**Carrier drone with four search scouts**

**Who needs it and why**
- Our crews are called to collapsed buildings after earthquakes. They can't see into the gaps, and sending people in is dangerous.
- We want a saucer-shaped drone that carries four small scouts to the site, lands, lets them search and docks them again.
- We build and repair it ourselves, so crews must be able to reach every unit inside.

**Search**
- Payload: four scouts, 0.13 kg together.
- Each scout passes a gap 100 mm wide and 45 mm high.
- Visible and thermal pictures from carrier and scouts, also in the dark.
- Flight time: carrier 10 minutes, scout 5 minutes.

**Docking**
- A scout that lands 8 mm off centre still docks, and recharges aboard.
- Docked scouts stay on at 5 g without power, yet come off by hand.

**Carrier**
- At most 550 x 550 x 130 mm, to fit our transport cases.
- At most 2.5 kg ready to fly, so that one person carries it over rubble.
- 29.6 V supply, 1,300 W in hover.
- Steers in wind of 8 m/s.
- Survives landing at 1 m/s, also on one foot.
- Works in air up to 40 °C.

**Safety and service**
- Fingers kept from the carrier's rotors, above and below, to ISO 13857.
- A stop that a person can pull while it stands on the ground.
- Batteries changed in the field without tools.

**Volume and cost**
- 50 carriers a year, each with its four scouts.
- Parts and outside work: at most 4,000 US dollars a set, with no large tooling bill up front.

**Design reasoning**

**What the carrier must lift and survive**

My first mass estimate is 1,900 g. I size lift for 2,180 g with all wiring, which is 21.4 N. At full speed I allow 20 N upward on each motor; the grilles take some of it back, so the craft gains less. A landing at 1 m/s brings 0.5 x 2.18 x 1² = 1.1 J, on four feet or on one. Wind tips the hull by an estimated 0.04 N m for each m/s, so 0.32 N m at 8 m/s.

**Four rotors between four docks**

The scouts sit on top, so they can rise straight off while the carrier stands on rubble. Under the belly they would sit in the jets and could leave only in flight.

One coaxial rotor pair with steering vanes is the obvious alternative. Even in a hull 130 mm high, the vanes would lie only some 45 mm below the centre of mass. They would need 0.32 / 0.045 = 7 N sideways, a third of the weight.

Four rotors 84 mm out on the diagonals have a lever of 59 mm about each tilt axis. Shifting 3 N on each gives 4 x 3 x 0.059 = 0.7 N m, and each carries 5.3 N in hover.

The rotors are 110 mm across. Their bell mouths are almost 118 mm across on centres 118.8 mm apart, so this 288 mm duct takes hardly anything larger. With an assumed thrust coefficient of 0.17, each gives 0.17 x 1.2 x 600² x 0.11⁴ = 10.75 N at 36,000 rpm. Four give 43 N, twice the weight.

**Flight time against carrying weight**

Ten minutes at 1,300 W takes 217 Wh, or 271 Wh if a fifth stays in the packs. A 14.8 V, 3 Ah pouch pack holds 44 Wh and weighs 285 g. That makes more than six packs, and four more than two would already bring the craft to 3.3 kg. I keep the mass limit and fit two packs, so the ten minutes stay open: I must ask the crews whether they would rather have them from a larger carrier of over 3.3 kg. At 1,300 W its duct alone would be 288 x (3.3 / 2.18)^1.5 = 536 mm across, so it wouldn't fit their cases.

The packs are in series, so neither can charge the other. They are rated for 135 A; the motor controller stops at 30 A a channel, 120 A in all. That is also the peak rating of the XT120 plugs, and the electronics add 1 A, so I must lower the limit to 29 A a channel. Hover takes 1,300 / 29.6 = 44 A, or 47 A as the packs sag, within the plugs' 60 A.

The rotors' suction draws air through slots in each hatch, round the pack and into the duct. A pack warms by an estimated 15 K in a flight, to 55 °C in 40 °C air. The flight controller lands the craft at 60 °C.

**Torque from motor to duct**

In hover each motor takes 325 W. At 78 % efficiency and 27,000 rpm that is 325 x 0.78 / 2,830 = 0.09 N m, of 0.11 rated. The propellers are driven directly.

Each motor stands on a saddle of the lower grille. A cap clamps the saddle to a 10 x 8 mm carbon tube, and the tubes run from a central hub to the legs. At 20 N a tube sees 20 x 58 = 1,160 N mm, or 20 MPa. The legs pass the load to the duct, which is the hull's backbone.

**Tight blades, guarded fingers**

A clear polycarbonate shroud closes the duct between the rotors, so little air runs back up. Its bores leave 1.5 mm at the blade tips and narrow below to about 90 mm, which speeds the air up. The formed sheet is only 0.5 mm thick, so two posts on the hub hold its middle against the suction. About 0.9 mm of tip gap should remain at full thrust.

Below, 7.7 mm slots open 24 mm from the blades. The top grille's cells would let fingers through, so a printed guard with 5.5 mm slots lies under them, its top face 20.5 mm over the blades.

**Docks that hold without power**

Each dock has a 45 degree funnel outside and fins inside. They lead the scout's ring-shaped sole into a groove with 0.4 mm of play, from 10 mm off centre.

A spring pushes a bolt with a two-hooked claw over the sole. Its force is 1.7 N shut and 2.5 N drawn back. The servo's 9.5 mm horn then needs 24 N mm before friction, of 25 rated and 60 at stall. Friction must be measured, and a stronger servo fitted if it takes the load past 25. The claw's 50 degree ramps yield to a hand's pull of an estimated 3 to 6 N, so the latch holds but doesn't lock. Bolt and claw are milled from acetal, because they slide. Three spring pins in the dock charge and sense the scout.

**Scouts for a 100 mm gap**

Each scout is 80 mm across and 35 mm high, with four 29 mm propellers. Air enters through the cover's windows and also under its hem, between the nozzles. The nozzles end below the hem, so their jets aren't drawn in again.

Hover takes about 3.7 x 6 = 22 W. The 350 mAh cell gives 1.1 Wh at 85 % use, so 3 minutes. At that power, five minutes would take a cell of about 590 mAh, some 6 g more on a 32 g scout whose lift is only an estimated 1.5 to 1.85 times its weight. But the 6 g raise the power by (38 / 32)^1.5 = 1.29, so it would last only 5 / 1.29 = 3.9 minutes. Five would take rotors 1.29 times as wide, and a scout of 80 x 1.29 = 103 mm no longer passes the gap; will 3 minutes do for the crews?

**A half-metre hull without a mould bill**

An injection mould of this size can't be recovered on 50 sets a year at this price. The two shells are vacuum-formed from 1.2 mm ABS and routed; each comes out in one piece, 496 mm across. Ribs and the intake ledge are laser-cut ABS. The duct, grilles, trays, legs and scout frames are printed in PA12 powder, which needs no tool and allows sockets, undercuts and 1 mm fins. Scout covers, scout ducts and the upper rotor guards are resin prints. The bumper is EPDM, pressed between two turned plates.

Motors, propellers, controllers, packs, servos, cameras, lamps, radios, carbon tubes, plugs and foam feet are bought.

**Feet that close before the belly lands**

Each foot is a foam buffer, 25 mm across and 25 mm high, of 13 N/mm. Four feet close about 7 mm at 90 N each. One alone closes an estimated 14 mm at 230 N, and the lowest part stands 15.5 mm up. That is close for a guess: if a drop test shows contact, the feet must be taller. The leg's stress at 230 N is still to be worked out.

**Leads round the duct**

The harness runs round the duct through windows in the ribs. Motor leads lie above their tubes, and the controller's supply passes a notch under the duct. All battery current passes an arming plug under the rear rim; pulling it outward stops the carrier.

**Building it and getting back in**

1. Join hub, tubes and legs. Add the lower grille with its motors, then the controller and caps.
2. Lay on the lower shell and battery trays. Lower in the duct with shroud, ribs and ledge, screw it to the legs, then fit the propellers from above.
3. Fit boards, cameras, lamp, latches, rotor guards and the top grille.
4. Screw twelve pillars to the belly, lay on the bumper and bond the upper shell to the pillars.
5. Dock the scouts, plug in the packs, close the hatches and push in the arming plug.

For service, twelve belly screws free the upper shell with its pillars, and it lifts off over the grille. Each pack comes out behind one thumb screw.

**Check against the brief**

- Size: met, 500 x 500 x 115 mm of 550 x 550 x 130.
- Mass: met by estimate, 2.18 kg of 2.5 with wiring; to be weighed.
- Payload: by estimate 4 x 32 = 128 g of 130; the scouts are to be weighed.
- Scout's gap: met by size, 80 x 35 mm in 100 x 45; flying through it is to be tested.
- Pictures: visible and thermal cameras are fitted on carrier and scouts; to be tested.
- Darkness: the scouts have lamps, and the carrier has one beside its cameras, as the visible one sees nothing without it. From 5 m, my guess at the search height, its 300 lm in a 60 degree beam fill a circle 5.8 m across. That gives 300 / 26 = 11.5 lx, as in a lit street; the picture is to be tested. The lamp burns only in flight, where 2 W of heat for 200 s warm its 14 g of aluminium by at most 2 x 200 / 12.6 = 32 K.
- Carrier flight, 10 minutes: missed, 3.3 minutes at 1,300 W.
- Scout flight, 5 minutes: missed, about 3.
- Docking 8 mm off centre: met by geometry, as the funnel reaches 42 - 31.9 = 10.1 mm; homing to be tested.
- Recharging aboard: provided, at 0.2 A; to be tested.
- Holding at 5 g: estimated at 7; to be tested, with release by hand.
- Supply: met, 2 x 14.8 = 29.6 V. Hover power: to be tested, as estimates run from 930 to 1,330 W; above 1,300 W, the solid cells of the top grille's crossbar must be opened.
- Wind, landing and 40 °C: to be tested. The scout's board may reach about 80 °C. The cell lies just above it, so its thermistor has a lead to the board, and the scout lands at 60 °C. As the charger sits in the dock, the board has a switch in the charging line, which stops charging above 45 °C.
- ISO 13857: the slots comply unloaded. A 10 N push may bend the upper guard 4 mm, which leaves 16.5 mm to the blades. Slots of 7.5 mm would need 20 mm; for its 5.5 mm slots 10 mm is enough, if the push doesn't spread them past 6 mm. The lower guard's 7.7 mm slots must stay within 8 mm, and 20 mm from the blades. Bend and spread of both are to be tested, with more spokes if they fail, and such fine slots cost some lift.
- Hand stop: provided; the force to pull the plug is to be tested. Battery change without tools: met, with one thumb screw and one plug a pack.
- Access for repair: to be tested. The motors' screws lie under the saddles, so the lower grille must come off its tubes first.
- Volume: met by processes without large tools, at about one carrier and four scouts a week.
- Cost: not costed, so the 4,000 dollars a set aren't shown; parts, outside work and forming tools must be priced before release. Formed shells and printed parts serve it.

The top closes more than half of the intake, which costs flight time. Lift needs a thrust stand before any flight. The power and dock boards rely on keyed plugs and soldered leads against reversed polarity. The scouts' 0.8 mm motor leads are thin for 4 A, and must be thicker unless a sum of their heating clears them. The ledge is bonded to the duct with an elastic glue.

Before release I must hear the crews on both flight times and on the search height. The model that follows doesn't have the longer flights.

design.py (build123d, millimetres) builds the pieces and their assembly, and ends with product, the parts list, where each made piece names the folder of its shop programs. Its other words: bodies: what moves as one, the first standing still; joins: how the copies of a body hold; joints: a tree, each at 0 in the pose drawn; stops: copies that meet at the end of a range; followers: pushed along until they touch; springs: their two ends; cables: drawn only; order: each copy with the way it comes from, and how far; show: about six seconds of the product at work; yearly: how many are made in a year; spec: the ratings, loads, sizes and flows of such a product; drives: what moves each axis; tools: tool points with their payload; balances: it walks, flies, swims or balances. Part 1 of 3:

FILE: design.py
"""A flying saucer that carries four scouts into an earthquake zone and docks them again."""

import math

from build123d import *


# ---- Hull. Pairs are (radius, height).
RIM_R, SHELL_R = 250, 248
BUMPER_Z, BUMPER_SEAT_R = (44, 54), 246
CREST, SKIRT, CROWN_R = (157, 103.6), (260, 47.4), 1400
LEDGE_R, LEDGE_Z, LEDGE_T, LIP_R, INTAKE_R = 147, 95.5, 1, 152, 151.6  # the shell lifts off over the grille
LEDGE_TAB = (149, 4)  # tabs of the duct that centre the ledge: radius, width
UPPER_SHEET, UPPER_T = 1.2, 1  # formed in one piece, as no printer is this large
LOWER_SHEET, LOWER_T = 1.2, 1.1  # before and after forming
BELLY_Z, BELLY_R, KNEE_R, KNEE_FILLET, CHINE = 29, 157.3, 227, 20, (260, 53.4)
FLOOR_Z = BELLY_Z + LOWER_T
PILLAR_R, PILLARS, PILLAR_D, PILLAR_PEG = 217, 12, 8, (0, -7)
LOCATOR_D, LOCATOR_L = 3.2, 1  # pegs that place each bonded piece in holes of the belly
RIB_T, RIBS, RIB_START, RIB_WEB, RIB_STRUT_R, HARNESS_BAR = 1.5, 8, 22.5, 5, 215, (157.5, 160.5)
CLEAR_M3, INSERT_D, INSERT_L = 3.4, 4, 4
PILOT_17, PILOT_22, PILOT_29 = 1.3, 1.7, 2.3  # for tapping screws 1.7, 2.2 and 2.9

# ---- Duct and grilles
BORE_R, DUCT_T, THROAT_Z, DUCT_FOOT_R = 144, 1, (39, 80), 161
DUCT_TOP_Z = LEDGE_Z - UPPER_T
GRILLE_R, GRILLE_RING, GRILLE_Z, DISH, GRILLE_T = 150.6, 2.2, 99, 8, 3
CELL_PITCH, CELL_RIB = 52.5, 6
SOLID_CELLS, CROSSBAR_T = [(0, -1), (0, 0), (0, 1)], 1.4  # the crossbar
OUTLET_R, OUTLET_RING, OUTLET_T, OUTLET_RIB = 156.2, 3.5, 2, 5
OUTLET_WEB, OUTLET_PAD = (1.4, 4), (15, 26)
# Guards keep fingers from the rotors as ISO 13857 asks: slots under 8 wide lie over 20 from the blades, and slots under 6 over 10
GUARD_RINGS, GUARD_RING, GUARD_SPOKES = (21, 29.7, 38.4, 47.1, 55.8), (1, 4), 12  # under each rotor
CAGE_RINGS, CAGE_RING, CAGE_Z = (5.2, 11.6, 18, 24.4, 30.8, 37.2, 43.6, 50, 56.4), (0.9, 3.5), (69.4, 77.6)  # over each rotor, finer, so that what gets in gets out
CAGE_SPOKES, CAGE_ARM_ANGLE, CAGE_ARM_T, CAGE_REACH, CAGE_EAR_T, CAGE_LEG_D, CAGE_SHOE = 12, 60, 1.8, 76, 2, 4, (6, 8, 2)
POWER_NOTCH, SIGNAL_NOTCH = (18, 43), (6, 38)  # ways under the duct for the motor controller's leads: width, top

# ---- Docks. Sizes are from the dock's own axis, x pointing outward.
DOCKS = (0, 90, 180, 270)
DOCK_R, BOWL_R, BOWL_BORE_R, BOWL_Z, BOWL_FOOT_R, COLLAR_Z = 99, 44, 42, 78.6, 33, 92
BOWL_FLOOR_Z, SOLE_R, SOLE_T, SOLE_PLAY = 80, (27.3, 31.9), 1.6, 0.4  # a scout's sole ring lies flat in a groove
GROOVE_R, FUNNEL = (SOLE_R[0] - SOLE_PLAY, SOLE_R[1] + SOLE_PLAY), 1  # funnel and fins slope at 45 degrees, and catch a scout that lands 10 off centre
GROOVE_Z = COLLAR_Z - FUNNEL * (BOWL_BORE_R - GROOVE_R[1])
FINS, FIN_T, FIN_R, FIN_Z = 12, 1, 16.5, 85.5
LUG_X, LUG_Y, LUG_Z, LUG_SCREW_Z, LUG_HOLE = 34, 15.5, (76.3, 81.3), 82.8, 3.8
LEAD_SLOT_Y, LEAD_SLOT_Z, LEAD_SLOT_X = (-9, -3), (69.5, 73.5), (156.5, 160.5)  # passes the dock lead's plug
DOCK_BOARD, DOCK_BOARD_Z = (26, 18, 0.8), 82
DOCK_HOLES = [(-10, -4.6), (10, 4.6)]
DOCK_PINS = [(0, 0), (3.7, 3.7), (-3.7, 3.7)]  # plus, minus, presence
DOCK_SOCKET = (9.4, -4.6)

# ---- Latches, x from the centre line
PAD_X, BOLT_Z, BOLT_T, BOLT_TRAVEL, BOLT_SPARE = 149.5, 89.5, 3, 3.5, 1  # spare travel, so that the ramps stop the bolt and not its shoulders
BOLT_TIP_X, BOLT_END_X, BOLT_NOSE_W, BOLT_W, BOLT_LEAD = 141.2, 165, 6, 10, 0.5
BOLT_WINDOW_X, BOLT_WINDOW_W = (152.8, 161.3), 4
CLAW_T, CLAW_Z, CLAW_BAR_Z, CLAW_WAY, CLAW_LIFT = 3, (77, 92.6), 79.2, 0.3, 0.1
CLAW_REACH, CLAW_RAMP, CLAW_NOSE, TOOTH_X = 1.6, 50, 0.3, (143, 144.8)  # over each edge of the scout's sole, four times its play; degrees
SPRING_X, SPRING_D, SPRING_WIRE, SPRING_COILS, SPRING_FREE = (163.5, 174), 4, 0.35, 12, 18
HORN_X, HORN_L, HORN_W, HORN_REST, HORN_SWING = 159.5, 9.5, 3.5, -7, 29  # at rest the horn leans clear of the bolt
HORN_Z = BOLT_Z - HORN_L
LATCH_FLANGE, LATCH_SCREW_Y = 2, 9.7
MICRO_EAR_Y, MICRO_HOLES = 8.5, (-6.5, 17.5)  # 4 g servo: screws 24 apart

# ---- Main drives: four rotors in the duct, between the docks
LEGS, FAN_R, MOTOR_Z = (45, 135, 225, 315), 84, BELLY_Z + OUTLET_T
MOTOR_D, MOTOR_H, MOTOR_BASE_H, MOTOR_PCD = 28, 19.5, 4, 16  # motor 2207, 16 x 16 pattern: four M3 on a circle of 16
PROP_R, PROP_PITCH, PROP_BLADES, PROP_HUB_D, PROP_HUB_H, PROP_SHAFT_D = 55, 76.2, 4, 13, 7, 5  # 110 across, 3 inch pitch
PROP_CHORDS = [(4.5, 6), (15, 11), (30, 14), (43, 13), (51, 9), (PROP_R - 0.1, 4)]
PROP_Z, TIP_GAP = MOTOR_Z + MOTOR_H + PROP_HUB_H / 2, 1.5
SHROUD_R, SHROUD_Z, SHROUD_SHEET, SHROUD_T, SHROUD_BELL, SHROUD_DRAFT = 143.2, (38, 64), 1, 0.5, 2, 3
SHROUD_LEDGE_R, SHROUD_SCREW_R, SHROUD_HOLE, SHROUD_EYE_D = 142, 136, 3, 24
SHROUD_POST_X, SHROUD_POST_D, SHROUD_POST_PILOT_L = 33, (6.4, 5.6), 8  # two posts of the hub hold the shroud's middle against the suction over it; across at foot and head
SHROUD_POST_EAR, SHROUD_POST_HOLE, SHROUD_POST_PAD = 8, 7, 11  # they stand on ears of the hub, and pass pads of the lower grille
SHROUD_KNEE_Z, SHROUD_KNEE_R, SHROUD_TAPER = 49.5, 8, 45  # under the blades each bore narrows to a nozzle; degrees
TUBE_D, TUBE_BORE, TUBE_SEAT, TUBE_X, TUBE_Z, SOCKET_W = 10, 8, 10.25, (6, 154), 22.5, 13
HUB_ARM_R, HUB_EAR_T, MOUNT_W, MOUNT_Z, CLAMP_GAP = 32, 3, 22, 18.6, 0.2
SADDLE_T, HEAD_ROOM, CAP_HOLES = 2.4, 6.2, [(0, -9), (0, 9)]
ESC_W, ESC_H, ESC_SOCKET, ESC_CORNER = 44, 12, (5, 13, 5.5), 6  # on the 30.5 pattern, with an MR30 socket toward each motor

# ---- Legs, x from the centre line
LEG_X, LEG_W, LEG_T, LEG_SCREWS = 142, 18, 4, [(164, -17), (164, 17)]
LEG_SEAT, LEG_SLIT, LEG_JAW_X, LEG_CLAMP, LEG_CLAMP_Z = 10.1, 1, 150, (146, 8.5), 19
FOOT_X, FOOT_D, FOOT_H = 170, 25, BELLY_Z - LEG_T

# ---- Bays between duct and rim, x from the centre line
POWER_BAY, CAMERA_BAY, FLIGHT_BAY, RADIO_BAY = 90, 270, 225, 315
PACK_W, PACK_L, PACK_H, PACK_R, PACK_ENDS, PACK_PLAY = 44, 76, 39, 3, (8, 6), 1  # four pouch cells in a sleeve; the saddles bear on its ends
PACK_X, PACK_Y, PACK_Z, PACK_LEAD_Z, BAY_W = 187, -14, 27, 24.5, 46.6
BAY_X, BAY_Y = (-BAY_W / 2, BAY_W / 2), (PACK_Y - (PACK_L + PACK_PLAY) / 2, 53.8)
BAY_PEGS, TRAY_WALL, HOOD_T, HOOD_R = [(-16, -57.5), (16, -57.5), (-16, 60), (16, 60)], 1.2, 1, 15
AIR_Y, AIR_Z = (PACK_Y - PACK_L / 2 + PACK_ENDS[0], PACK_Y + PACK_L / 2 - PACK_ENDS[1]), (66.5, 73.6)  # the way from each hood into the duct
HATCH_T, HATCH_BOSS, KEEPER_L, HATCH_SCREW_Y, TONGUE, THUMB_SCREW = 1.5, 7.2, 3, 60.5, (16, 3, 1.5), (12, 8)  # the screw's length and its neck
TONGUE_Y, TUB_Y, TUB_Z, TUB_FLOOR, TUB_WALL = -59.5, (-56, 47), 22, 1.8, 1.3
VENTS, VENT, VENT_PITCH, PACK_PAD, PACK_PAD_PITCH = 10, (42, 3), 6, (6, 54), 23
PLUG, PLUG_PITCH, PLUG_DEPTH, PLUG_BODY, PLUG_CUP = (21, 12), 11, 11, 21.5, 5.5  # XT120: 60 A, 120 A peak; the packs' have signal pins between their poles
PLUG_FLANGE, PLUG_SCREWS, PLUG_PINS = (40, 16, 3), 32, (-2.5, 24.6, 9.4, 9.5)  # panel socket; board socket from its pins: back, mouth, place of its two tabs
PLUG_PIN_HOLE, PLUG_TAB_HOLE = 3.8, (1.4, 0.6)
PACK_SOCKET_Y, PACK_SOCKET_Z, PACK_SOCKET_TILT = 45.7, 36.4, 35  # the middle of its mouth; degrees from level
POWER_BOARD, POWER_X, POWER_Z = (42, 100, 1.6), 187, 34.2
POWER_HOLES, POWER_PEGS = [(x, y) for x in (-16.5, 16.5) for y in (-45, 45)], [(-16.5, -30), (-16.5, 30), (0, -45), (0, 45)]
ARMING_PINS, ARMING_GRIP, ARMING_SLOT_X, CONTROLLER_PINS = (9, 27), 24, (191, 236), (15.6, 0)
FEED_STANDOFF = 0.4  # the controller's socket is soldered over a shim that is then drawn out, so that its plug's grip clears the board
PACK_PADS, PACK_PAD_HOLE = [(8, 40), (-3, 40)], 4.4  # the chain's end and the link between the packs; again at -y
DOCK_SOCKETS = [(-16.5, -26.5), (-9, 17.5), (-9, 27), (-16.5, -17)]
FLIGHT_SOCKET, VIDEO_SOCKET = (-16.5, 25), (-16.5, -35.5)
STACK_X, STACK_PITCH, STACK_W, POST_H, POST_D = 194, 30.5, 38, 8, 6.5
GROMMET_D, GROMMET_WAIST, GROMMET_LIP, DECK_T = 6.5, 4, 2, 1.6
DECK_Z = FLOOR_Z + POST_H + GROMMET_LIP
SHELF_Y, SHELF_H, SHELF_W, STACK_PEGS = 33, 30, 22, [(0, -40), (0, 40)]
FLIGHT_H, VIDEO_H, PORT_H = 8, 12, 4
GH14, SH3, SH4, SH6, SH8 = (4.25, 20.75), (5, 2.9), (6, 2.9), (8, 2.9), (10, 2.9)  # JST GH and SH sockets by their ways
FLIGHT_PORTS = {
    "power": (-15.5, 0, GH14), "latch 2": (-8, -8, SH3), "latch 3": (-8, -4, SH3), "latch 1": (-8, 4, SH3), "latch 4": (-8, 8, SH3), "controller": (-5, -16, SH8),
    "GPS": (6, -16, SH6), "ranger": (-7, 12.3, SH4), "relay": (-7, 16.3, SH4), "video": (2, 14.3, SH4), "pilot": (13, 6, SH4), "pack 1": (0, 10, SH3), "pack 2": (0, -10.5, SH3)}
VIDEO_PORTS = {"main camera": (-6, -14, SH6), "thermal camera": (4, -14, SH4), "supply": (-14, 8, SH3), "control": (-14, 3, SH4), "antenna": (0, 14, (3, 3)), "lamp": (-4, -5, SH3)}
GPS, RECEIVER, RELAY, ANTENNA = (20, 20, 8), (18, 12, 4), (18, 20, 4), (18, 18, 6)
CAMERA_X, CAMERA_POSTS, CAMERA_PEGS = 187, [(x, y) for x in (-14, 14) for y in (-38, 38)], [(0, -38), (0, 38)]
CAMERAS = [(-21, 19, 14), (5, 21, 12)]  # 4K and thermal: y, width of the body, lens
RANGER_Y, RANGER_D, LENS_L, CAMERA_SCREW_H, CHEEK_T = 26, 8, 12, 6, 2
CARRIER_LAMP_Y, CARRIER_LAMP = 54, (20, 16, 12)  # on the belly, beside the cameras' base: width, height, lens

# ---- Scouts. Heights are from the floor, as docked.
SCOUT_HEADINGS = (-30, -2, -10, -5)
SCOUT_R, SPLIT_Z, SCOUT_TOP_Z, SHOULDER, SHOULDER_R, COVER_T = 40, 96, 115, (35.4, 113.3), 1.6, 0.6
WAIST_Z, HEM_R = 99.5, 39.2  # the skirt is widest here, and rounds in to its seam
WINDOW = [(30.8, 0), (29.7, 8), (26.9, 14.4), (24, 16.3), (21.2, 14.2), (16.9, 6.2), (15.3, 0)]  # half of one
POST_W, POST_Z = 11, 108.4
CATCH_R, CATCH_H, CATCH_W, CATCH_PLAY, BARB, KEY_W, KEY_H = 37.7, 0.8, 5, 0.4, 0.7, 1, 1.8
RIM_IN_R, GUARD_T, GUARD_BARS, BAR_W, BAR_KNEE_Z, HOOP_W = 36.8, 0.8, 8, 1.5, 84, 1
ROTOR_R, ROTOR_ANGLES, BLADE_ANGLES = 22, (45, 135, 225, 315), (-50, 35, 130, 45)
SCOUT_BORE_R, SCOUT_DECK_R, SCOUT_DECK_Z, SCOUT_DUCT_T, NOZZLE_R, NOZZLE_Z = 15.2, 37.7, 106.6, 0.6, 11.8, (102.6, 105.6)
JET_Z, VANES, VANE_R, VANE_Z = 92, 6, 5.6, (95.3, 104.4)  # the nozzles end below the cover's hem; their vanes stand round the motors
LEAD_WAY, ARM_WAY, CELL_PLAY, CELL_SWELL = (5.6, 102), (1.8, 96), 0.4, 0.7  # notches in the nozzles: width, top; room beside and over the cell
STUD_R, STUD_ANGLE, STUD_D, STUD_PEG_D = 36.4, 22.5, 1.6, 1  # the studs that carry the scout's duct
STUD_HEAD_D, STUD_HEAD_H, STUD_SLOT_W, STUD_SLOT_L, STUD_TAB = 2.6, 1.5, 1.3, 4.6, (31, 4.4)  # the duct's tabs are bonded on their heads: inner radius, width; the slots are centred on their ends
MICRO_D, MICRO_H, MICRO_BASE_H, MICRO_Z, PIN_D, PIN_L = 9.5, 8.4, 2, 94.8, 1, 4.3  # motor 0702
MICRO_PCD, MICRO_SCREW, CUP_R, CUP_H = 6.6, (1.4, 2.5, 2.4, 0.7), 5.5, 2.2  # three M1.4 on its 6.6 circle
SCOUT_PROP_R, SCOUT_PROP_PITCH, SCOUT_PROP_Z, SCOUT_HUB = 14.5, 15, 103.5, (3, 4.8)
SCOUT_CHORDS = [(0.9, 1.8), (4, 3.2), (8, 5.4), (11.5, 5.5), (13.4, 3.8), (SCOUT_PROP_R - 0.05, 1.4)]
SCOUT_BOARD, SCOUT_BOARD_Z, SCOUT_PEGS, PEG_D = (24, 24, 0.8), 88, [(9.8, 9.8), (-9.8, -9.8)], 1.2
BOARD_TURN = 45  # board, cradle and motor controller keep their corners out of the rotors' wash
CELL_PADS, DRIVER_PADS = [(-5.2, -10), (-1, -10)], [(-10, -6), (-10, -2)]  # plus, minus
THERMISTOR_PAD = (-10, -4)  # under the board, like the cell's
SENSOR_PADS, LANDING_PADS, SIGNAL_PADS, LAMP_PADS = [(10.6, 3.2), (10.6, -3.2)], (-10.6, 3.2), (4, 10.6), (10.6, 7)
CRADLE_Z, CELL, DRIVER, TAPE = 90.8, (11.5, 60, 7), (18, 18, 2.6), (8, 16, 0.5)
CELL_Z = CRADLE_Z + GUARD_T + TAPE[2]
DRIVER_Z = CELL_Z + CELL[2] + TAPE[2]
SENSOR_X, SENSOR_Y, SENSOR_Z, SENSOR_W, LANDING_X = 31, 6, 92.2, 5, -21
SCOUT_LIFT = 140

ON_BASE = (Align.CENTER, Align.CENTER, Align.MIN)
HANGING = (Align.CENTER, Align.CENTER, Align.MAX)
CUT = Mode.SUBTRACT


def level(z):
    return Plane.XY.offset(z)


def station(x):
    return Plane.YZ.offset(x)


def span(xs, ys, radius=0, mode=Mode.ADD):
    """A rectangle between two pairs of limits, in the open sketch."""
    with Locations((sum(xs) / 2, sum(ys) / 2)):
        size = abs(xs[1] - xs[0]), abs(ys[1] - ys[0])
        RectangleRounded(*size, radius, mode=mode) if radius else Rectangle(*size, mode=mode)


def both(half):
    return -half, half


def facing_out(place):
    """The place in plan, with x pointing away from the centre line."""
    x, y, _ = place.position
    return Pos(x, y) * Rot(0, 0, math.degrees(math.atan2(y, x)))


def pegs(places):
    """Locating pegs under z = 0, on the open part."""
    with Locations(*places):
        Cone(LOCATOR_D / 2 - 0.3, LOCATOR_D / 2, LOCATOR_L, align=HANGING)


def cells(solid=False):
    """Centres of the honeycomb's cells: those that are open in the top grille, or the solid ones."""
    grid = [(i, j) for i in range(-4, 5) for j in range(-5, 6) if ((i, j) in SOLID_CELLS) == solid]
    centres = [(CELL_PITCH * i * math.sqrt(3) / 2, CELL_PITCH * (j + i / 2)) for i, j in grid]
    return [c for c in centres if math.hypot(*c) < OUTLET_R + CELL_PITCH / 2]


def roof(r, inset=UPPER_T):
    """Height and slope of the upper shell's inside at radius r."""
    centre = RadiusArc(CREST, SKIRT, CROWN_R, mode=Mode.PRIVATE).edge().arc_center
    slope = math.asin((r - centre.X) / (CROWN_R - inset))
    return centre.Y + (CROWN_R - inset) * math.cos(slope), slope


def chine(r, inset=LOWER_T):
    """Height of the lower shell's sloping inside at radius r."""
    slope = math.atan2(CHINE[1] - BELLY_Z, CHINE[0] - KNEE_R)
    return BELLY_Z + (r - KNEE_R) * math.tan(slope) + inset / math.cos(slope)


# ================================================================ Hull


def upper_form(inset=0):
    """Half section of what the upper shell covers, carried on past both trimmed edges."""
    shoulder = (LIP_R + 0.3, GRILLE_Z)
    with BuildSketch() as form:
        with BuildLine():
            Polyline(SKIRT, (SKIRT[0], 0), (-10, 0), (-10, LEDGE_Z), (LIP_R, LEDGE_Z), shoulder, CREST)
            RadiusArc(CREST, SKIRT, CROWN_R)
        make_face()
        for corner, radius in ((CREST, 2.5), (shoulder, 2), ((LIP_R, LEDGE_Z), 0.3)):
            fillet(form.vertices().sort_by_distance(corner)[0], radius)
        if inset:
            offset(amount=-inset)
    return form.sketch


def lower_form(inset=0):
    """Half section of what the lower shell covers."""
    with BuildSketch() as form:
        Polygon((-10, BELLY_Z), (KNEE_R, BELLY_Z), CHINE, (CHINE[0], 120), (-10, 120), align=None)
        fillet(form.vertices().sort_by_distance((KNEE_R, BELLY_Z))[0], KNEE_FILLET)
        if inset:
            offset(amount=-inset)
    return form.sketch


def make_upper_shell():
    outside, inside = upper_form(), upper_form(UPPER_T)
    with BuildPart() as shell:
        with BuildSketch(Plane.XZ):
            add(outside)
            add(inside, mode=CUT)
            span((INTAKE_R, SHELL_R), (BUMPER_Z[0], SCOUT_TOP_Z), mode=Mode.INTERSECT)
        revolve(axis=Axis.Z)
    return shell.part


def ledge_outline():
    with BuildSketch() as outline:
        Circle(GRILLE_R)
        Circle(LEDGE_R, mode=CUT)
        with PolarLocations(0, len(LEGS), LEGS[0]):
            span((LEDGE_TAB[0] - 0.3, LIP_R), both(LEDGE_TAB[1] / 2 + 0.3), mode=CUT)
    return outline.sketch


def make_ledge():
    """Faces the duct's mouth, under the grille's ring."""
    outline = ledge_outline()
    with BuildPart() as ledge:
        extrude(outline, amount=LEDGE_T)
    return ledge.part


def belly_holes():
    """For the screws of pillars, legs and hatches, and for the pegs of all that is bonded."""
    pegged = ((PILLAR_PLACES, [PILLAR_PEG]), (PACKS, BAY_PEGS), (STACKS, STACK_PEGS), ([POWER], POWER_PEGS), ([CAMERA], CAMERA_PEGS))
    places = [*PILLAR_PLACES, *LEG_SCREW_PLACES, *HATCH_SCREW_PLACES, *[frame * Pos(p) for frames, spots in pegged for frame in frames for p in spots]]
    return [(p.position.X, p.position.Y) for p in places]


def belly_ports():
    """The routed openings of the belly."""
    with BuildSketch() as ports:
        with Locations(PACKS):
            span(BAY_X, BAY_Y, 2.2)
            span(both(TONGUE[0] / 2 + 2), (TONGUE_Y, 0), 2.2)
        with Locations(Rot(0, 0, POWER_BAY) * Pos(0, ARMING_PINS[1])):
            span(ARMING_SLOT_X, both(PLUG[0] / 2 + 1), 2.5)
        for y, lens in [(y, lens) for y, _, lens in CAMERAS] + [(RANGER_Y, RANGER_D)]:
            with Locations(Rot(0, 0, CAMERA_BAY) * Pos(CAMERA_X, y)):
                Circle(lens / 2 + 2)
        with Locations(Rot(0, 0, CAMERA_BAY) * Pos(CAMERA_X, CARRIER_LAMP_Y)):
            Circle(CARRIER_LAMP[2] / 2 + 0.2)  # the lens places the lamp
        with Locations([Rot(0, 0, a) * Pos(STACK_X + 4, y) for a in (FLIGHT_BAY, RADIO_BAY) for y in (-8, 0, 8)]):
            SlotOverall(11, 5)  # air for the barometer and the video transmitter
    return ports.sketch


def make_lower_shell():
    outside, inside, ports = lower_form(), lower_form(LOWER_T), belly_ports()
    with BuildPart() as shell:
        with BuildSketch(Plane.XZ):
            add(outside)
            add(inside, mode=CUT)
            span((BELLY_R, SHELL_R), (0, BUMPER_Z[1]), mode=Mode.INTERSECT)
        revolve(axis=Axis.Z)
        with BuildSketch(level(BELLY_Z)):
            add(ports)
            with Locations(*belly_holes()):
                Circle(CLEAR_M3 / 2)
        extrude(amount=BUMPER_Z[0] - BELLY_Z, both=True, mode=CUT)
    return shell.part


def make_bumper():
    """A rubber ring with a rebate for the edge of each shell."""
    edge, (low, high) = SHELL_R + 0.1, BUMPER_Z
    seats = [(edge, roof(edge)[0]), (BUMPER_SEAT_R, roof(BUMPER_SEAT_R)[0]), (BUMPER_SEAT_R, chine(BUMPER_SEAT_R)), (edge, chine(edge))]
    with BuildPart() as bumper:
        with BuildSketch(Plane.XZ) as section:
            Polygon((edge, low), (RIM_R, low), (RIM_R, high), (edge, high), *seats, align=None)
            fillet(section.vertices().group_by(Axis.X)[-1], 1.5)
        revolve(axis=Axis.Z)
    return bumper.part


def make_pillar():
    """Placed on the belly by its screw and its peg; the upper shell is then bonded onto its pad."""
    top, slope = roof(PILLAR_R, UPPER_T + 0.1)
    pad = Plane((0, 0, top - FLOOR_Z), x_dir=(0, 1, 0), z_dir=(math.sin(slope), 0, math.cos(slope)))
    with BuildPart() as pillar:
        Cylinder(PILLAR_D / 2, 7, align=ON_BASE)
        Cylinder(PILLAR_D / 2 - 0.8, top, align=ON_BASE)
        split(bisect_by=pad.offset(-0.5), keep=Keep.BOTTOM)
        with BuildSketch(pad):
            Circle(8)
        extrude(amount=-1.4)
        with BuildSketch():
            span(both(2.4), (PILLAR_PEG[1] - 2.4, 0), 2)
        extrude(amount=2)
        pegs([PILLAR_PEG])
        Cylinder(INSERT_D / 2, top, align=ON_BASE, mode=CUT)
    return pillar.part


def rib_outline():
    """x is the radius and y the height."""
    under, over = upper_form(UPPER_T + 0.2), lower_form(LOWER_T)
    wall = BORE_R + DUCT_T + 0.1
    with BuildSketch() as rib:
        Polygon((wall, 41), (149, 37), (DUCT_FOOT_R + 1, 34), (DUCT_FOOT_R + 1, 0), (BUMPER_SEAT_R - 0.5, 0), (BUMPER_SEAT_R - 0.5, 110),
                (160, 110), (160, 96), (155, 92), (149, 92), (wall, THROAT_Z[1] - 1), align=None)
        add(under, mode=Mode.INTERSECT)
        add(over, mode=Mode.INTERSECT)
        low = FLOOR_Z + RIB_WEB
        a, b, c, d = wall + RIB_WEB, RIB_STRUT_R - RIB_WEB / 2, RIB_STRUT_R + RIB_WEB / 2, 236
        high = {r: roof(r, UPPER_T + RIB_WEB)[0] for r in (168, b, c, d)}
        with BuildSketch(mode=CUT) as windows:
            Polygon((a, 42), (168, low), (b, low), (b, high[b]), (168, high[168]), (a + 2, 86), (a, 78), align=None)
            Polygon((c, low), (KNEE_R - 3, low), (d, chine(d, LOWER_T + RIB_WEB)), (d, high[d]), (c, high[c]), align=None)
            span(HARNESS_BAR, (0, LEDGE_Z), mode=CUT)  # holds the harness against the duct
            fillet(windows.vertices(), 2)
    return rib.sketch


def make_rib():
    outline = rib_outline()
    with BuildPart() as rib:
        extrude(outline, amount=RIB_T, dir=(0, 0, 1))
    return rib.part


def make_duct():
    """The bore round the four rotors, and the backbone of the hull."""
    wall, (low, high), top, seat = BORE_R + DUCT_T, THROAT_Z, DUCT_TOP_Z, BELLY_Z + OUTLET_T
    mouth, deck, pad_z = OUTLET_R - OUTLET_RING, SHROUD_Z[1] + 0.1, BOLT_Z - 3.4
    air_x, ear_z = PACK_X + BAY_X[0] - HOOD_T - 0.3, CAGE_Z[1] - CAGE_EAR_T
    inside = [(mouth, seat), (BORE_R + 2, low - 2.5), (BORE_R, low), (BORE_R, deck), (SHROUD_LEDGE_R, deck), (SHROUD_LEDGE_R, deck + 0.8), (BORE_R, deck + 2), (BORE_R, high), (LEDGE_R, top)]
    with BuildPart() as duct:
        with BuildSketch(Plane.XZ):
            Polygon(*inside, (LIP_R + 2, top), (LIP_R + 2, top - 1.2), (LEDGE_R + 0.8, top - 1.2), (wall, high), (wall, low + 0.4), (wall + 1.7, low - 1.7),
                    (mouth + 0.4, seat + 1.1), (BELLY_R + 1.1, seat + 1.1), (BELLY_R + 1.1, FLOOR_Z + 1.1), (DUCT_FOOT_R, FLOOR_Z + 1.1),
                    (DUCT_FOOT_R, FLOOR_Z), (BELLY_R, FLOOR_Z), (BELLY_R, seat), align=None)
        revolve(axis=Axis.Z)
        # rails for the ribs, pads for the latches, tabs for the ledge, gusseted bosses for the legs
        with BuildSketch(level(low + 3)):
            with PolarLocations(0, RIBS, RIB_START):
                for side in (-1, 1):
                    span((BORE_R + 0.5, wall + 3), (side * (RIB_T / 2 + 0.2), side * (RIB_T / 2 + 1.2)))
        extrude(amount=high - low - 5)
        with BuildSketch(level(LUG_Z[0])):
            with PolarLocations(0, len(DOCKS)):
                span((BORE_R - 4, wall + 1), both(LUG_Y + 5))
        extrude(amount=pad_z - LUG_Z[0])
        with BuildSketch(level(pad_z)):
            with PolarLocations(0, len(DOCKS)):
                span((BORE_R - 4, PAD_X), both(LATCH_SCREW_Y + 3.5))
        extrude(amount=top - 0.6 - pad_z)
        with BuildSketch(level(top)):
            with PolarLocations(0, len(LEGS), LEGS[0]):
                span((LEDGE_TAB[0], GRILLE_R), both(LEDGE_TAB[1] / 2))
        extrude(amount=LEDGE_T - 0.2)
        with BuildSketch(level(FLOOR_Z)):
            with Locations([facing_out(p) for p in LEG_SCREW_PLACES]):
                Circle(4)
                span((-7, 0), both(4))
        extrude(amount=6)
        with BuildSketch(*[Plane(Rot(facing_out(p).orientation) * Plane.XZ.location) for p in LEG_SCREW_PLACES]):
            Polygon((BORE_R, seat + 0.5), (DUCT_FOOT_R + 1, seat + 0.5), (DUCT_FOOT_R + 1, FLOOR_Z + 6), (BORE_R, low + 10), align=None)
        extrude(amount=1, both=True)
        # two boxes through which the rotors draw air over the packs' cells
        with BuildSketch(level(AIR_Z[0] - DUCT_T)):
            span(both(air_x), (AIR_Y[0] - DUCT_T, AIR_Y[1] + DUCT_T))
        extrude(amount=AIR_Z[1] - AIR_Z[0] + 2 * DUCT_T)
        with BuildSketch(Plane.XZ):
            Polygon((0, 0), (mouth, 0), *inside, (0, top), align=None)
        revolve(axis=Axis.Z, mode=CUT)
        with BuildSketch(level(AIR_Z[0])):
            span(both(air_x), AIR_Y)
            span(both(air_x), both(0.8), mode=CUT)
        extrude(amount=AIR_Z[1] - AIR_Z[0], mode=CUT)
        with BuildSketch(level(AIR_Z[0])):
            with PolarLocations(0, len(PACKS)):
                span(LEAD_SLOT_X, LEAD_SLOT_Y, 1)
        extrude(amount=-DUCT_T, mode=CUT)
        # lugs that carry the intake guards, the docks and the shroud
        with BuildSketch(level(ear_z)):
            with Locations([facing_out(p) for p in CAGE_SCREW_PLACES]):
                Circle(2.8)
                span((0, 10), both(1.5))
                Circle(PILOT_22 / 2, mode=CUT)
            Circle(BORE_R + 0.7, mode=Mode.INTERSECT)
        extrude(amount=-5.2)
        with BuildSketch(level(ear_z)):
            with Locations([facing_out(p) for p in CAGE_SCREW_PLACES]):
                span((3.8, 10), both(1))
            Circle(BORE_R + 0.7, mode=Mode.INTERSECT)
        extrude(amount=deck + 0.5 - ear_z)
        with BuildSketch(level(LUG_Z[0])):
            with Locations([Rot(0, 0, a) * Pos(DOCK_R + LUG_X, y) for a in DOCKS for y in both(LUG_Y)]):
                Circle(4)
                span((0, 14), both(4))
                Circle(INSERT_D / 2, mode=CUT)
            Circle(BORE_R + 0.7, mode=Mode.INTERSECT)
        extrude(amount=LUG_Z[1] - LUG_Z[0])
        with BuildSketch(level(deck)):
            with PolarLocations(SHROUD_SCREW_R, len(DOCKS)):
                Circle(2.8)
                span((0, BORE_R + 0.5 - SHROUD_SCREW_R), both(1.5))
                Circle(PILOT_22 / 2, mode=CUT)
        extrude(amount=6.5)
        with BuildSketch(*[Plane(Rot(0, 0, a) * station(BORE_R).location) for a in DOCKS]):
            with Locations(*[(y, BOLT_Z) for y in both(LATCH_SCREW_Y)]):
                Circle(2.5)
        extrude(amount=PAD_X - BORE_R - 1)
        # ways for claws, bolts and leads
        with BuildSketch(*[Plane(Rot(0, 0, a) * station(BORE_R - 1).location) for a in DOCKS]):
            span(both(CLAW_T / 2 + 0.5), (LUG_SCREW_Z, CLAW_Z[1] + 0.3))
            span(both(BOLT_NOSE_W / 2 + 0.9), (BOLT_Z - BOLT_T / 2 - 0.25, BOLT_Z + BOLT_T / 2 + 0.25))
            span(LEAD_SLOT_Y, LEAD_SLOT_Z, 1)
            with Locations(*[(y, BOLT_Z) for y in both(LATCH_SCREW_Y)]):
                Circle(PILOT_22 / 2)
        extrude(amount=8, mode=CUT)
        for angle, (width, z) in ((POWER_BAY, POWER_NOTCH), (CAMERA_BAY, SIGNAL_NOTCH)):
            with BuildSketch(Plane(Rot(0, 0, angle) * station(BORE_R - 1).location)):
                span(both(width / 2), (0, z), 2)
            extrude(amount=DUCT_FOOT_R + 2 - BORE_R, mode=CUT)
        with Locations(*[(p.position.X, p.position.Y, FLOOR_Z) for p in LEG_SCREW_PLACES]):
            Cylinder(INSERT_D / 2, 6, align=ON_BASE, mode=CUT)
    return duct.part


# ================================================================ Grilles and docks


def dish(drop, beyond):
    """Half section between the top grille's dished face, lowered by drop, and the height beyond."""
    with BuildSketch(Plane.XZ) as section:
        with BuildLine():
            face = TangentArc((0, GRILLE_Z - DISH - drop), (GRILLE_R, GRILLE_Z - drop), tangent=(1, 0))
            Polyline(face @ 1, (GRILLE_R + 5, GRILLE_Z - drop), (GRILLE_R + 5, beyond), (0, beyond), face @ 0)
        make_face()
    return section.sketch


def dock_bowl():
    """One dock, before the grille's face trims its collar. The funnel outside and the fins inside lead a scout's sole into the groove between them."""
    (inner, outer), way, keel = GROOVE_R, CLAW_T / 2 + CLAW_WAY, CLAW_Z[0] - 1.2
    lugs, crown = [(LUG_X, y) for y in both(LUG_Y)], inner - (FIN_Z - GROOVE_Z) / FUNNEL
    fin = [(FIN_R, BOWL_Z), (inner, BOWL_Z), (inner, GROOVE_Z), (crown, FIN_Z), (FIN_R, FIN_Z)]
    with BuildPart() as bowl:
        with BuildSketch(Plane.XZ):
            with BuildLine():
                Polyline((BOWL_FOOT_R, BOWL_Z), (inner - 1.2, BOWL_Z), (inner - 1.2, GRILLE_Z + 1), (BOWL_R, GRILLE_Z + 1), (BOWL_R, COLLAR_Z - 0.5))
                RadiusArc((BOWL_R, COLLAR_Z - 0.5), (BOWL_FOOT_R, BOWL_Z), 90)
            make_face()
        revolve(axis=Axis.Z)
        with Locations(*[(x, y, BOWL_FLOOR_Z - 0.5) for x, y in lugs]):
            Cylinder(5.4, 10, align=ON_BASE)
        with BuildSketch(Plane.XZ):
            with BuildLine():
                Polyline((BOWL_BORE_R, COLLAR_Z), (BOWL_BORE_R, 110), (0, 110), (0, BOWL_FLOOR_Z), (outer, BOWL_FLOOR_Z), (outer, GROOVE_Z))
                RadiusArc((BOWL_BORE_R, COLLAR_Z), (outer, GROOVE_Z), 300)
            make_face()
        revolve(axis=Axis.Z, mode=CUT)
        # fins, with the main rotors' air and the scout's wash passing between them
        with BuildSketch(*[Plane(Rot(0, 0, 360 / FINS * k) * Plane.XZ.location) for k in range(FINS) if k % (FINS // 2)]):
            Polygon(*fin, align=None)
        extrude(amount=FIN_T / 2, both=True)
        # the claw's channel, whose walls are fins too, and posts for the charger
        with BuildSketch(Plane.XZ):
            Polygon(*fin, align=None)
            mirror(about=Plane.YZ)
            span(both(inner), (BOWL_Z, DOCK_BOARD_Z - 0.5))
            Polygon((-inner - 2, keel), (outer + 2, keel), (outer + 5, BOWL_FLOOR_Z - 0.5), (-inner - 5, BOWL_FLOOR_Z - 0.5), align=None)
        extrude(amount=way + FIN_T, both=True)
        with Locations(*[(x, y, keel + 0.5) for x, y in DOCK_HOLES]):
            Cylinder(2.6, DOCK_BOARD_Z - keel - 0.5, align=ON_BASE)
            Cylinder(PILOT_17 / 2, DOCK_BOARD_Z - keel, align=ON_BASE, mode=CUT)
        with BuildSketch(station(-inner - 1.5 - BOLT_SPARE)):
            span(both(way), (CLAW_Z[0] - 0.2, CLAW_Z[1] + 0.3))
        extrude(amount=2 * BOWL_R, mode=CUT)
        with BuildSketch(level(BOLT_Z + BOLT_T / 2 + 0.4)):
            span((BOLT_TIP_X - DOCK_R - BOLT_SPARE - 0.2, BOWL_R + 1), both(BOLT_NOSE_W / 2 + 0.5))
        extrude(amount=BOWL_Z - BOLT_Z, mode=CUT)
        # seats for the duct's lugs and their screws
        with BuildSketch(level(LUG_Z[1])):
            with Locations(*lugs):
                Circle(4.25)
                span((0, 14), both(4.25))
        extrude(amount=-6, mode=CUT)
        with Locations(*[(x, y, LUG_SCREW_Z) for x, y in lugs]):
            Cylinder(3.2, 20, align=ON_BASE, mode=CUT)
            Cylinder(LUG_HOLE / 2, 10, mode=CUT)
    return bowl.part


def make_top_grille():
    bowl, below, skin, above = dock_bowl(), dish(GRILLE_T, 60), dish(CROSSBAR_T, 60), dish(0, 120)
    with BuildPart() as hollows:  # the crossbar is a skin on the ribs
        with BuildSketch(level(BOWL_Z)):
            with Locations(*cells(solid=True)):
                RegularPolygon((CELL_PITCH - CELL_RIB) / 2, 6, major_radius=False)
        extrude(amount=GRILLE_Z - BOWL_Z)
        revolve(skin, axis=Axis.Z, mode=Mode.INTERSECT)
    with BuildPart() as grille:
        with BuildSketch(level(BOWL_Z)):
            Circle(GRILLE_R - GRILLE_RING / 2)
            with Locations(*cells()):
                RegularPolygon((CELL_PITCH - CELL_RIB) / 2, 6, major_radius=False, mode=CUT)
        extrude(amount=GRILLE_Z + 1 - BOWL_Z)
        revolve(below, axis=Axis.Z, mode=CUT)
        add(hollows.part, mode=CUT)
        with BuildSketch(level(LEDGE_Z + 0.1)):
            Circle(GRILLE_R)
            Circle(GRILLE_R - GRILLE_RING, mode=CUT)
        extrude(amount=5)
        with BuildSketch(Plane.XZ):
            Polygon((0, BOWL_Z), (BOWL_FOOT_R - 1, BOWL_Z), (BOWL_R - 1, COLLAR_Z - 0.4), (BOWL_R - 1, 110), (0, 110), align=None)
        room = revolve(axis=Axis.Z, mode=Mode.PRIVATE)
        with PolarLocations(DOCK_R, len(DOCKS)):
            add(room, mode=CUT)
            add(bowl)
        revolve(above, axis=Axis.Z, mode=CUT)
    return grille.part


def motor_saddle():
    """Under one motor, about its axis. The heads of the motor's screws lie in it, above the tube; so do the inserts for the cap's screws, beside the tube."""
    bottom = TUBE_Z + CLAMP_GAP / 2
    with BuildPart() as saddle:
        with Locations((0, 0, bottom)):
            Cylinder(MOTOR_D / 2, MOTOR_Z - bottom, align=ON_BASE)
            with Locations(*MOTOR_HOLES):
                Cylinder(CLEAR_M3 / 2, MOTOR_Z - bottom, align=ON_BASE, mode=CUT)
                Cylinder(HEAD_ROOM / 2, MOTOR_Z - SADDLE_T - bottom, align=ON_BASE, mode=CUT)
            with Locations(*CAP_HOLES):
                Cylinder(INSERT_D / 2, INSERT_L + 1.5, align=ON_BASE, mode=CUT)
    return saddle.part

def make_lower_grille():
    """Guards the outlet and lies on the spider's tubes. Under each rotor only the webs of its ribs go on, with rings, spokes and a saddle for the motor."""
    honeycomb, (ring_w, ring_h), (web_w, web_h) = cells() + cells(solid=True), GUARD_RING, OUTLET_WEB
    across, saddle = [Plane(Rot(0, 0, a) * station(0).location) for a in LEGS[:2]], motor_saddle()
    with BuildSketch() as rings:
        for radius in reversed(GUARD_RINGS):
            Circle(radius + ring_w / 2)
            Circle(radius - ring_w / 2, mode=CUT)
    with BuildPart() as grille:
        with BuildSketch(level(BELLY_Z)):
            Circle(OUTLET_R)
            with BuildSketch(mode=CUT):
                with Locations(*honeycomb):
                    RegularPolygon((CELL_PITCH - OUTLET_RIB) / 2, 6, major_radius=False)
                with Locations(FANS):
                    Circle(GUARD_RINGS[-1])
                Circle(OUTLET_R - OUTLET_RING, mode=Mode.INTERSECT)
            Circle(OUTLET_PAD[1])
            Circle(OUTLET_PAD[0], mode=CUT)
            with Locations(*SHROUD_POSTS):
                Circle(SHROUD_POST_PAD / 2)
            with Locations(*[p.position for p in within([HUB], *map(Pos, STACK_HOLES))]):
                Circle(CLEAR_M3 / 2, mode=CUT)
        extrude(amount=OUTLET_T)
        with BuildSketch(level(MOTOR_Z)):
            Circle(OUTLET_R - OUTLET_RING + web_w)
            with BuildSketch(mode=CUT):
                with Locations(*honeycomb):
                    RegularPolygon((CELL_PITCH - web_w) / 2, 6, major_radius=False)
                Circle(OUTLET_R - OUTLET_RING + 0.2, mode=Mode.INTERSECT)
            with Locations(FANS):
                with PolarLocations(0, GUARD_SPOKES, 180 / GUARD_SPOKES):
                    span((MOTOR_D / 2 - 1, GUARD_RINGS[-1]), both(ring_w / 2))
                Circle(MOTOR_D / 2 - 0.5, mode=CUT)
        extrude(amount=-OUTLET_T - web_h)
        with BuildSketch(level(MOTOR_Z)):
            with Locations(FANS):
                add(rings.sketch)
        extrude(amount=-ring_h)
        # room for the hub and the legs
        with BuildSketch(level(BELLY_Z)):
            Circle(HUB_ARM_R + 2)
            with Locations(*SHROUD_POSTS):
                Circle(SHROUD_POST_EAR / 2 + 0.5)
            with PolarLocations(0, len(LEGS), LEGS[0]):
                span((LEG_X - 1, OUTLET_R + 1), both(LEG_CLAMP[1] + 4.5))
        extrude(amount=-web_h, mode=CUT)
        with Locations(*[(x, y, BELLY_Z) for x, y in SHROUD_POSTS]):
            Cylinder(SHROUD_POST_HOLE / 2, OUTLET_T, align=ON_BASE, mode=CUT)
        with Locations(FANS):
            add(saddle)
        with BuildSketch(*across):
            with Locations((0, TUBE_Z)):
                Circle(TUBE_D / 2)
        extrude(amount=OUTLET_R, both=True, mode=CUT)
    return grille.part


def make_intake_guard():
    """A cage over one rotor, about its axis, with x pointing outward. Two arms are screwed to the duct, and the third stands on the motor controller through the shroud's eye.
    It is clear, like the shroud."""
    (low, top), (wall, ring_h), skirt = CAGE_Z, CAGE_RING, CAGE_RINGS[-1]
    with BuildPart() as guard:
        for radius in CAGE_RINGS:
            with BuildSketch(level(top)):
                Circle(radius + wall / 2)
                Circle(radius - wall / 2, mode=CUT)
            extrude(amount=low - top if radius == skirt else -ring_h)
        with BuildSketch(level(top)):
            with PolarLocations(0, CAGE_SPOKES):
                span((CAGE_RINGS[2], skirt), both(wall / 2))
        extrude(amount=-ring_h)
        with BuildSketch(level(top)):
            Circle(CAGE_ARM_T)
            with PolarLocations(0, 3):
                span((0, skirt), both(wall / 2))
            with Locations(CAGE_EARS):
                span((-CAGE_REACH, -3.2), both(CAGE_ARM_T / 2))
            span((-CAGE_REACH, 0), both(CAGE_ARM_T / 2))
        extrude(amount=low - top)
        with BuildSketch(level(top)):
            with Locations(CAGE_EARS):
                Circle(3.2)
                span((-10, 0), both(3.2), 1)
                Circle(1.3, mode=CUT)
        extrude(amount=-CAGE_EAR_T)
        with BuildSketch(level(top)):
            with Locations((-CAGE_REACH, 0)):
                Circle(CAGE_LEG_D / 2)
        extrude(amount=MOTOR_Z + ESC_H + CAGE_SHOE[2] - top)
        chamfer(guard.edges().sort_by(Axis.Z)[0], 0.4)
    return guard.part


def make_guard_shoe():
    """Stretched over the guard's leg; it keeps the motor controller's heat from the resin."""
    d, length, sole = CAGE_SHOE
    with BuildPart() as shoe:
        Cylinder(d / 2, length, align=ON_BASE)
        with Locations((0, 0, sole)):
            Cylinder(CAGE_LEG_D / 2, length, align=ON_BASE, mode=CUT)
    return shoe.part


def make_dock_board():
    with BuildPart() as board:
        with BuildSketch():
            RectangleRounded(*DOCK_BOARD[:2], 1.5)
            with Locations(*DOCK_HOLES):
                Circle(1, mode=CUT)
        extrude(amount=DOCK_BOARD[2])
    return board.part


def make_spring_pin():
    """Drawn at its working height, pressed in by half of its stroke."""
    with BuildPart() as pin:
        Cylinder(1, 0.5, align=ON_BASE)
        Cylinder(0.75, 3.5, align=ON_BASE)
        Cylinder(0.45, SCOUT_BOARD_Z - DOCK_BOARD_Z - DOCK_BOARD[2], align=ON_BASE)
        chamfer(pin.edges().sort_by(Axis.Z)[-1], 0.2)
    return pin.part


# ================================================================ Latches, about the bolt's axis at the duct's pad


def make_latch_housing():
    horn, end, half = HORN_X - PAD_X, SPRING_X[1] - PAD_X, BOLT_W / 2 + 0.25
    with BuildPart() as housing:
        with BuildSketch(station(0)):
            Rectangle(2 * half + 3, 6.2)
        extrude(amount=end + 1.3)
        with BuildSketch(station(0)):
            SlotCenterToCenter(2 * LATCH_SCREW_Y, 6.2)
            with Locations(*[(y, 0) for y in both(LATCH_SCREW_Y)]):
                Circle(1.2, mode=CUT)
        extrude(amount=LATCH_FLANGE)
        # a fork for the servo's ears
        with BuildSketch(Plane.XZ.offset(-MICRO_EAR_Y)):
            span((0.3, horn + MICRO_HOLES[1] + 3), (-HORN_L - 3.5, -2.6))
            span((horn + MICRO_HOLES[0] + 1.85, horn + MICRO_HOLES[1] - 1.85), (-HORN_L - 5, -HORN_L + 4.4), mode=CUT)
            with Locations(*[(horn + x, -HORN_L) for x in MICRO_HOLES]):
                Circle(PILOT_17 / 2, mode=CUT)
        extrude(amount=4.5)
        with BuildSketch(station(0)) as slide:
            Rectangle(2 * half, BOLT_T + 0.5)
        extrude(slide.sketch, amount=BOLT_END_X + BOLT_TRAVEL + 0.1 - PAD_X, mode=CUT)
        with BuildSketch(station(0)):
            Circle(SPRING_D / 2 + 0.2)
        extrude(amount=end, mode=CUT)
        with BuildSketch():
            span((horn - 4, horn + BOLT_TRAVEL + 3), both(BOLT_WINDOW_W / 2))
        extrude(amount=-5, mode=CUT)
    return housing.part


def bolt_outline():
    with BuildSketch() as outline:
        span((BOLT_TIP_X - PAD_X, BOLT_SPARE), both(BOLT_NOSE_W / 2))
        span((BOLT_SPARE, BOLT_END_X - PAD_X), both(BOLT_W / 2))
        fillet([v for v in outline.vertices() if abs(v.X - BOLT_SPARE) < 0.01 and abs(v.Y) < BOLT_W / 2 - 0.1], 0.8)
        span((TOOTH_X[0] - PAD_X - 0.3, TOOTH_X[1] - PAD_X + 0.3), both(CLAW_T / 2 + 0.4), 0.8, mode=CUT)
        span([x - PAD_X for x in BOLT_WINDOW_X], both(BOLT_WINDOW_W / 2), 0.8, mode=CUT)
        span((SPRING_X[0] - PAD_X, BOLT_END_X - PAD_X + 5), both(SPRING_D / 2 + 0.8), 0.8, mode=CUT)
    return outline.sketch


def make_latch_bolt():
    outline = bolt_outline()
    with BuildPart() as bolt:
        extrude(outline, amount=BOLT_T / 2, both=True)
        chamfer(bolt.edges().group_by(Axis.X)[0].sort_by(Axis.Z)[-1], BOLT_LEAD)
    return bolt.part


def claw_outline():
    """x is from the dock's axis and y the height. One hook closes over the sole's outer edge, the other over its inner edge across the dock; their ramps draw it down.
    Drawn back, they lie flush with the funnel and the fins. The claw's back bears under the dock's board."""
    (bottom, top), sole, slope = CLAW_Z, BOWL_FLOOR_Z + SOLE_T, math.tan(math.radians(CLAW_RAMP))
    back, (tooth, tail), spine = BOLT_TIP_X - DOCK_R - 0.1, (x - DOCK_R for x in TOOTH_X), DOCK_BOARD_Z - CLAW_LIFT
    bridge, tip_z, nose_z = BOLT_Z + BOLT_T / 2 + 0.4, sole + CLAW_REACH * slope, sole + CLAW_REACH * slope + CLAW_NOSE
    near, far = SOLE_R[1] - CLAW_REACH, -SOLE_R[0] - CLAW_REACH

    def throat(edge):
        """Under a ramp: room for the sole when the bolt uses its spare travel."""
        x = edge + BOLT_SPARE + 0.3
        return (x, sole - (x - edge) * slope), (x, CLAW_BAR_Z)

    outer, inner, crown = throat(SOLE_R[1]), throat(-SOLE_R[0]), far + (FIN_Z - 0.2 - nose_z) / FUNNEL
    with BuildSketch() as outline:
        Polygon((inner[0][0], bottom), (35.5, bottom), (back, bottom + back - 35.5), (back, bridge), (tooth, bridge), (tooth, BOLT_Z - 1.2), (tail, BOLT_Z - 1.2), (tail, top),
                (near + (top - nose_z) / FUNNEL, top), (near, nose_z), (near, tip_z), *outer, (FIN_R + 6, CLAW_BAR_Z), (FIN_R, spine), (-FIN_R - 3, spine),
                (crown + 2.5, FIN_Z - 0.2), (crown, FIN_Z - 0.2), (far, nose_z), (far, tip_z), inner[0], align=None)
        for corner in ((back, bridge), (tooth, bridge), inner[0]):
            fillet(outline.vertices().sort_by_distance(corner)[0], 0.8)
        for corner in outer:
            fillet(outline.vertices().sort_by_distance(corner)[0], 0.55)
    return outline.sketch


def make_latch_claw():
    """Slides in its channel under the dock's board; its tooth drops into the bolt as the grille goes in."""
    outline = claw_outline()
    with BuildPart() as claw:
        extrude(outline, amount=CLAW_T, dir=(0, 0, 1))
    return claw.part


def make_latch_spring():
    with BuildPart() as spring:
        with BuildSketch():
            Circle(SPRING_D / 2)
            Circle(SPRING_D / 2 - SPRING_WIRE, mode=CUT)
        extrude(amount=SPRING_X[1] - SPRING_X[0])
    return spring.part


def make_latch_servo():
    """The origin is on the output's axis, in the middle of the horn; the case lies toward +y."""
    ends = MICRO_HOLES[0] + 2, MICRO_HOLES[1] - 2
    with BuildPart() as case:
        with BuildSketch(Plane.XZ.offset(-5)):
            span(ends, both(4.2), 0.6)
        extrude(amount=-17)
        with BuildSketch(Plane.XZ.offset(-MICRO_EAR_Y)):
            span((ends[0] - 3.7, ends[1] + 3.7), both(4), 0.6)
            with Locations(*[(x, 0) for x in MICRO_HOLES]):
                Circle(0.95, mode=CUT)
        extrude(amount=-1)
        with BuildSketch(Plane.XZ.offset(-2)):
            Circle(3.9)
        extrude(amount=-3)
        with BuildSketch(Plane.XZ):
            Circle(1.85)
        extrude(amount=-6, mode=CUT)
    return case.part


def make_latch_horn():
    with BuildPart() as horn:
        with BuildSketch(Plane.XZ):
            Circle(3)
            with Locations((0, HORN_L / 2)):
                SlotCenterToCenter(HORN_L, HORN_W, rotation=90)
        extrude(amount=1, both=True)
        with BuildSketch(Plane.XZ):
            Circle(1.8)
        extrude(amount=-6)
    return horn.part


# ================================================================ Main drives


def make_motor_stator():
    """Base, bearing tube and wound stack; z = 0 is the mounting face."""
    with BuildPart() as stator:
        Cylinder(MOTOR_D / 2, MOTOR_BASE_H, align=ON_BASE)
        Cylinder(5.5, MOTOR_H - 3.5, align=ON_BASE)
        with BuildSketch(level(MOTOR_BASE_H + 2.5)):
            Circle(6.5)
            with PolarLocations(8.4, 12):
                Rectangle(5, 2.6)
        extrude(amount=7)
        Cylinder(2.03, MOTOR_H, align=ON_BASE, mode=CUT)
        with Locations(*MOTOR_HOLES):
            Cylinder(1.5, MOTOR_BASE_H, align=ON_BASE, mode=CUT)
    return stator.part


def make_motor_bell():
    """Magnet ring, spoked cap and shaft, with the M5 propeller seat."""
    tip, bore = MOTOR_H + PROP_HUB_H + 7, MOTOR_D / 2 - 2.7
    with BuildPart() as bell:
        with BuildSketch(Plane.XZ):
            Polygon((0, 0.5), (2, 0.5), (2, MOTOR_H - 3.5), (4, MOTOR_H - 3.5), (4, MOTOR_H - 3.2), (bore, MOTOR_H - 3.2), (bore, MOTOR_BASE_H + 0.5),
                    (MOTOR_D / 2, MOTOR_BASE_H + 0.5), (MOTOR_D / 2, MOTOR_H - 3), (MOTOR_D / 2 - 1.5, MOTOR_H - 1.5), (6, MOTOR_H - 1.5), (6, MOTOR_H),
                    (PROP_SHAFT_D / 2, MOTOR_H), (PROP_SHAFT_D / 2, tip - 0.5), (2, tip), (0, tip), align=None)
        revolve(axis=Axis.Z)
        with BuildSketch(level(MOTOR_H)):
            with PolarLocations(8.8, 6):
                Circle(2.2)
        extrude(amount=-4, mode=CUT)
    return bell.part


def blade(chords, pitch, rise, hand, thinnest):
    """A twisted blade along +x, at most rise high; hand is 1 for one that lifts when it turns anticlockwise."""
    with BuildPart() as twisted:
        for r, chord in chords:
            angle = min(math.atan(pitch / (2 * math.pi * r)), math.asin(min(rise / chord, 0.55)))
            with BuildSketch(station(r)):
                Ellipse(chord / 2, max(thinnest, 0.05 * chord * (1.5 - r / chords[-1][0])), rotation=-math.degrees(angle))
        loft()
    return twisted.part.mirror(Plane.XZ) if hand > 0 else twisted.part


def make_propeller(hand):
    """The origin is the middle of the hub."""
    one = blade(PROP_CHORDS, PROP_PITCH, PROP_HUB_H, hand, 0.3)
    with BuildPart() as propeller:
        Cylinder(PROP_HUB_D / 2, PROP_HUB_H)
        with PolarLocations(0, PROP_BLADES):
            add(one)
        Cylinder(PROP_SHAFT_D / 2 + 0.02, PROP_HUB_H, mode=CUT)
    return propeller.part


def shroud_room(inset, bottom):
    """What lies above the shroud's face, or inset below it: the air over its deck, in its four bell-mouthed bores and in their nozzles, down to bottom."""
    top, lean, taper = SHROUD_Z[1] - inset, math.tan(math.radians(SHROUD_DRAFT)), math.tan(math.radians(SHROUD_TAPER))
    knee_z = SHROUD_KNEE_Z - inset * math.tan(math.radians(SHROUD_DRAFT + SHROUD_TAPER) / 2)
    knee, mouth = [(PROP_R + TIP_GAP + inset + (z - PROP_Z) * lean, z) for z in (knee_z, top)]
    foot = (knee[0] - (knee_z - bottom) * taper, bottom)
    with BuildPart() as one:
        with BuildSketch(Plane.XZ) as section:
            Polygon((0, bottom), foot, knee, mouth, (mouth[0] + SHROUD_BELL + 0.5, top), (mouth[0] + SHROUD_BELL + 0.5, top + 1), (0, top + 1), align=None)
            for corner, radius in ((mouth, SHROUD_BELL - inset), (knee, SHROUD_KNEE_R + inset), (foot, 2)):
                fillet(section.vertices().sort_by_distance(corner)[0], radius)
        revolve(axis=Axis.Z)
    with BuildPart() as room:
        with Locations((0, 0, top)):
            Cylinder(SHROUD_R + 30, 10, align=ON_BASE)
        with Locations(FANS):
            add(one.part)
    return room.part


def make_shroud():
    """Shuts the duct between the rotors, so that they draw only through the top grille, and speeds their air up. It is clear, as one sees the lower grille from above; its eye draws air over the motor controller."""
    under, over = shroud_room(SHROUD_T, SHROUD_Z[0] - 5), shroud_room(0, SHROUD_Z[0] - 4)
    with BuildPart() as shroud:
        with Locations((0, 0, SHROUD_Z[0])):
            Cylinder(SHROUD_R, SHROUD_Z[1] + 1 - SHROUD_Z[0], align=ON_BASE)
        add(under, mode=Mode.INTERSECT)
        add(over, mode=CUT)
        with BuildSketch(level(SHROUD_Z[1])):
            Circle(SHROUD_EYE_D / 2)
            with PolarLocations(SHROUD_SCREW_R, len(DOCKS)):
                Circle(SHROUD_HOLE / 2)
            with Locations(*SHROUD_POSTS):
                Circle(SHROUD_HOLE / 2)
        extrude(amount=-1, mode=CUT)
    return shroud.part


def make_motor_mount():
    """The cap that two screws draw shut on the grille's saddle, pinching the tube by the gap; the origin is on the tube's axis."""
    with BuildPart() as mount:
        with BuildSketch(level(MOUNT_Z - TUBE_Z)):
            SlotOverall(MOTOR_D, 11, rotation=90)
        extrude(amount=TUBE_Z - MOUNT_Z)
        Cylinder(SOCKET_W / 2 + 0.5, MOUNT_W, rotation=(0, 90, 0))
        split(bisect_by=level(-CLAMP_GAP / 2), keep=Keep.BOTTOM)
        Cylinder(TUBE_D / 2, MOUNT_W, rotation=(0, 90, 0), mode=CUT)
        with Locations(*[(x, y, MOUNT_Z - TUBE_Z) for x, y in CAP_HOLES]):
            Cylinder(CLEAR_M3 / 2, TUBE_D, mode=CUT)
            Cylinder(HEAD_ROOM / 2, TUBE_D, align=HANGING, mode=CUT)
    return mount.part


def tube_socket(plane, depth, seat=TUBE_SEAT):
    """Cuts a seat for a spider tube, with its lead-in, in the open part."""
    with Locations(plane):
        Cylinder(seat / 2, depth, align=ON_BASE, mode=CUT)
        Cone(seat / 2 + 0.4, seat / 2, 0.4, align=ON_BASE, mode=CUT)
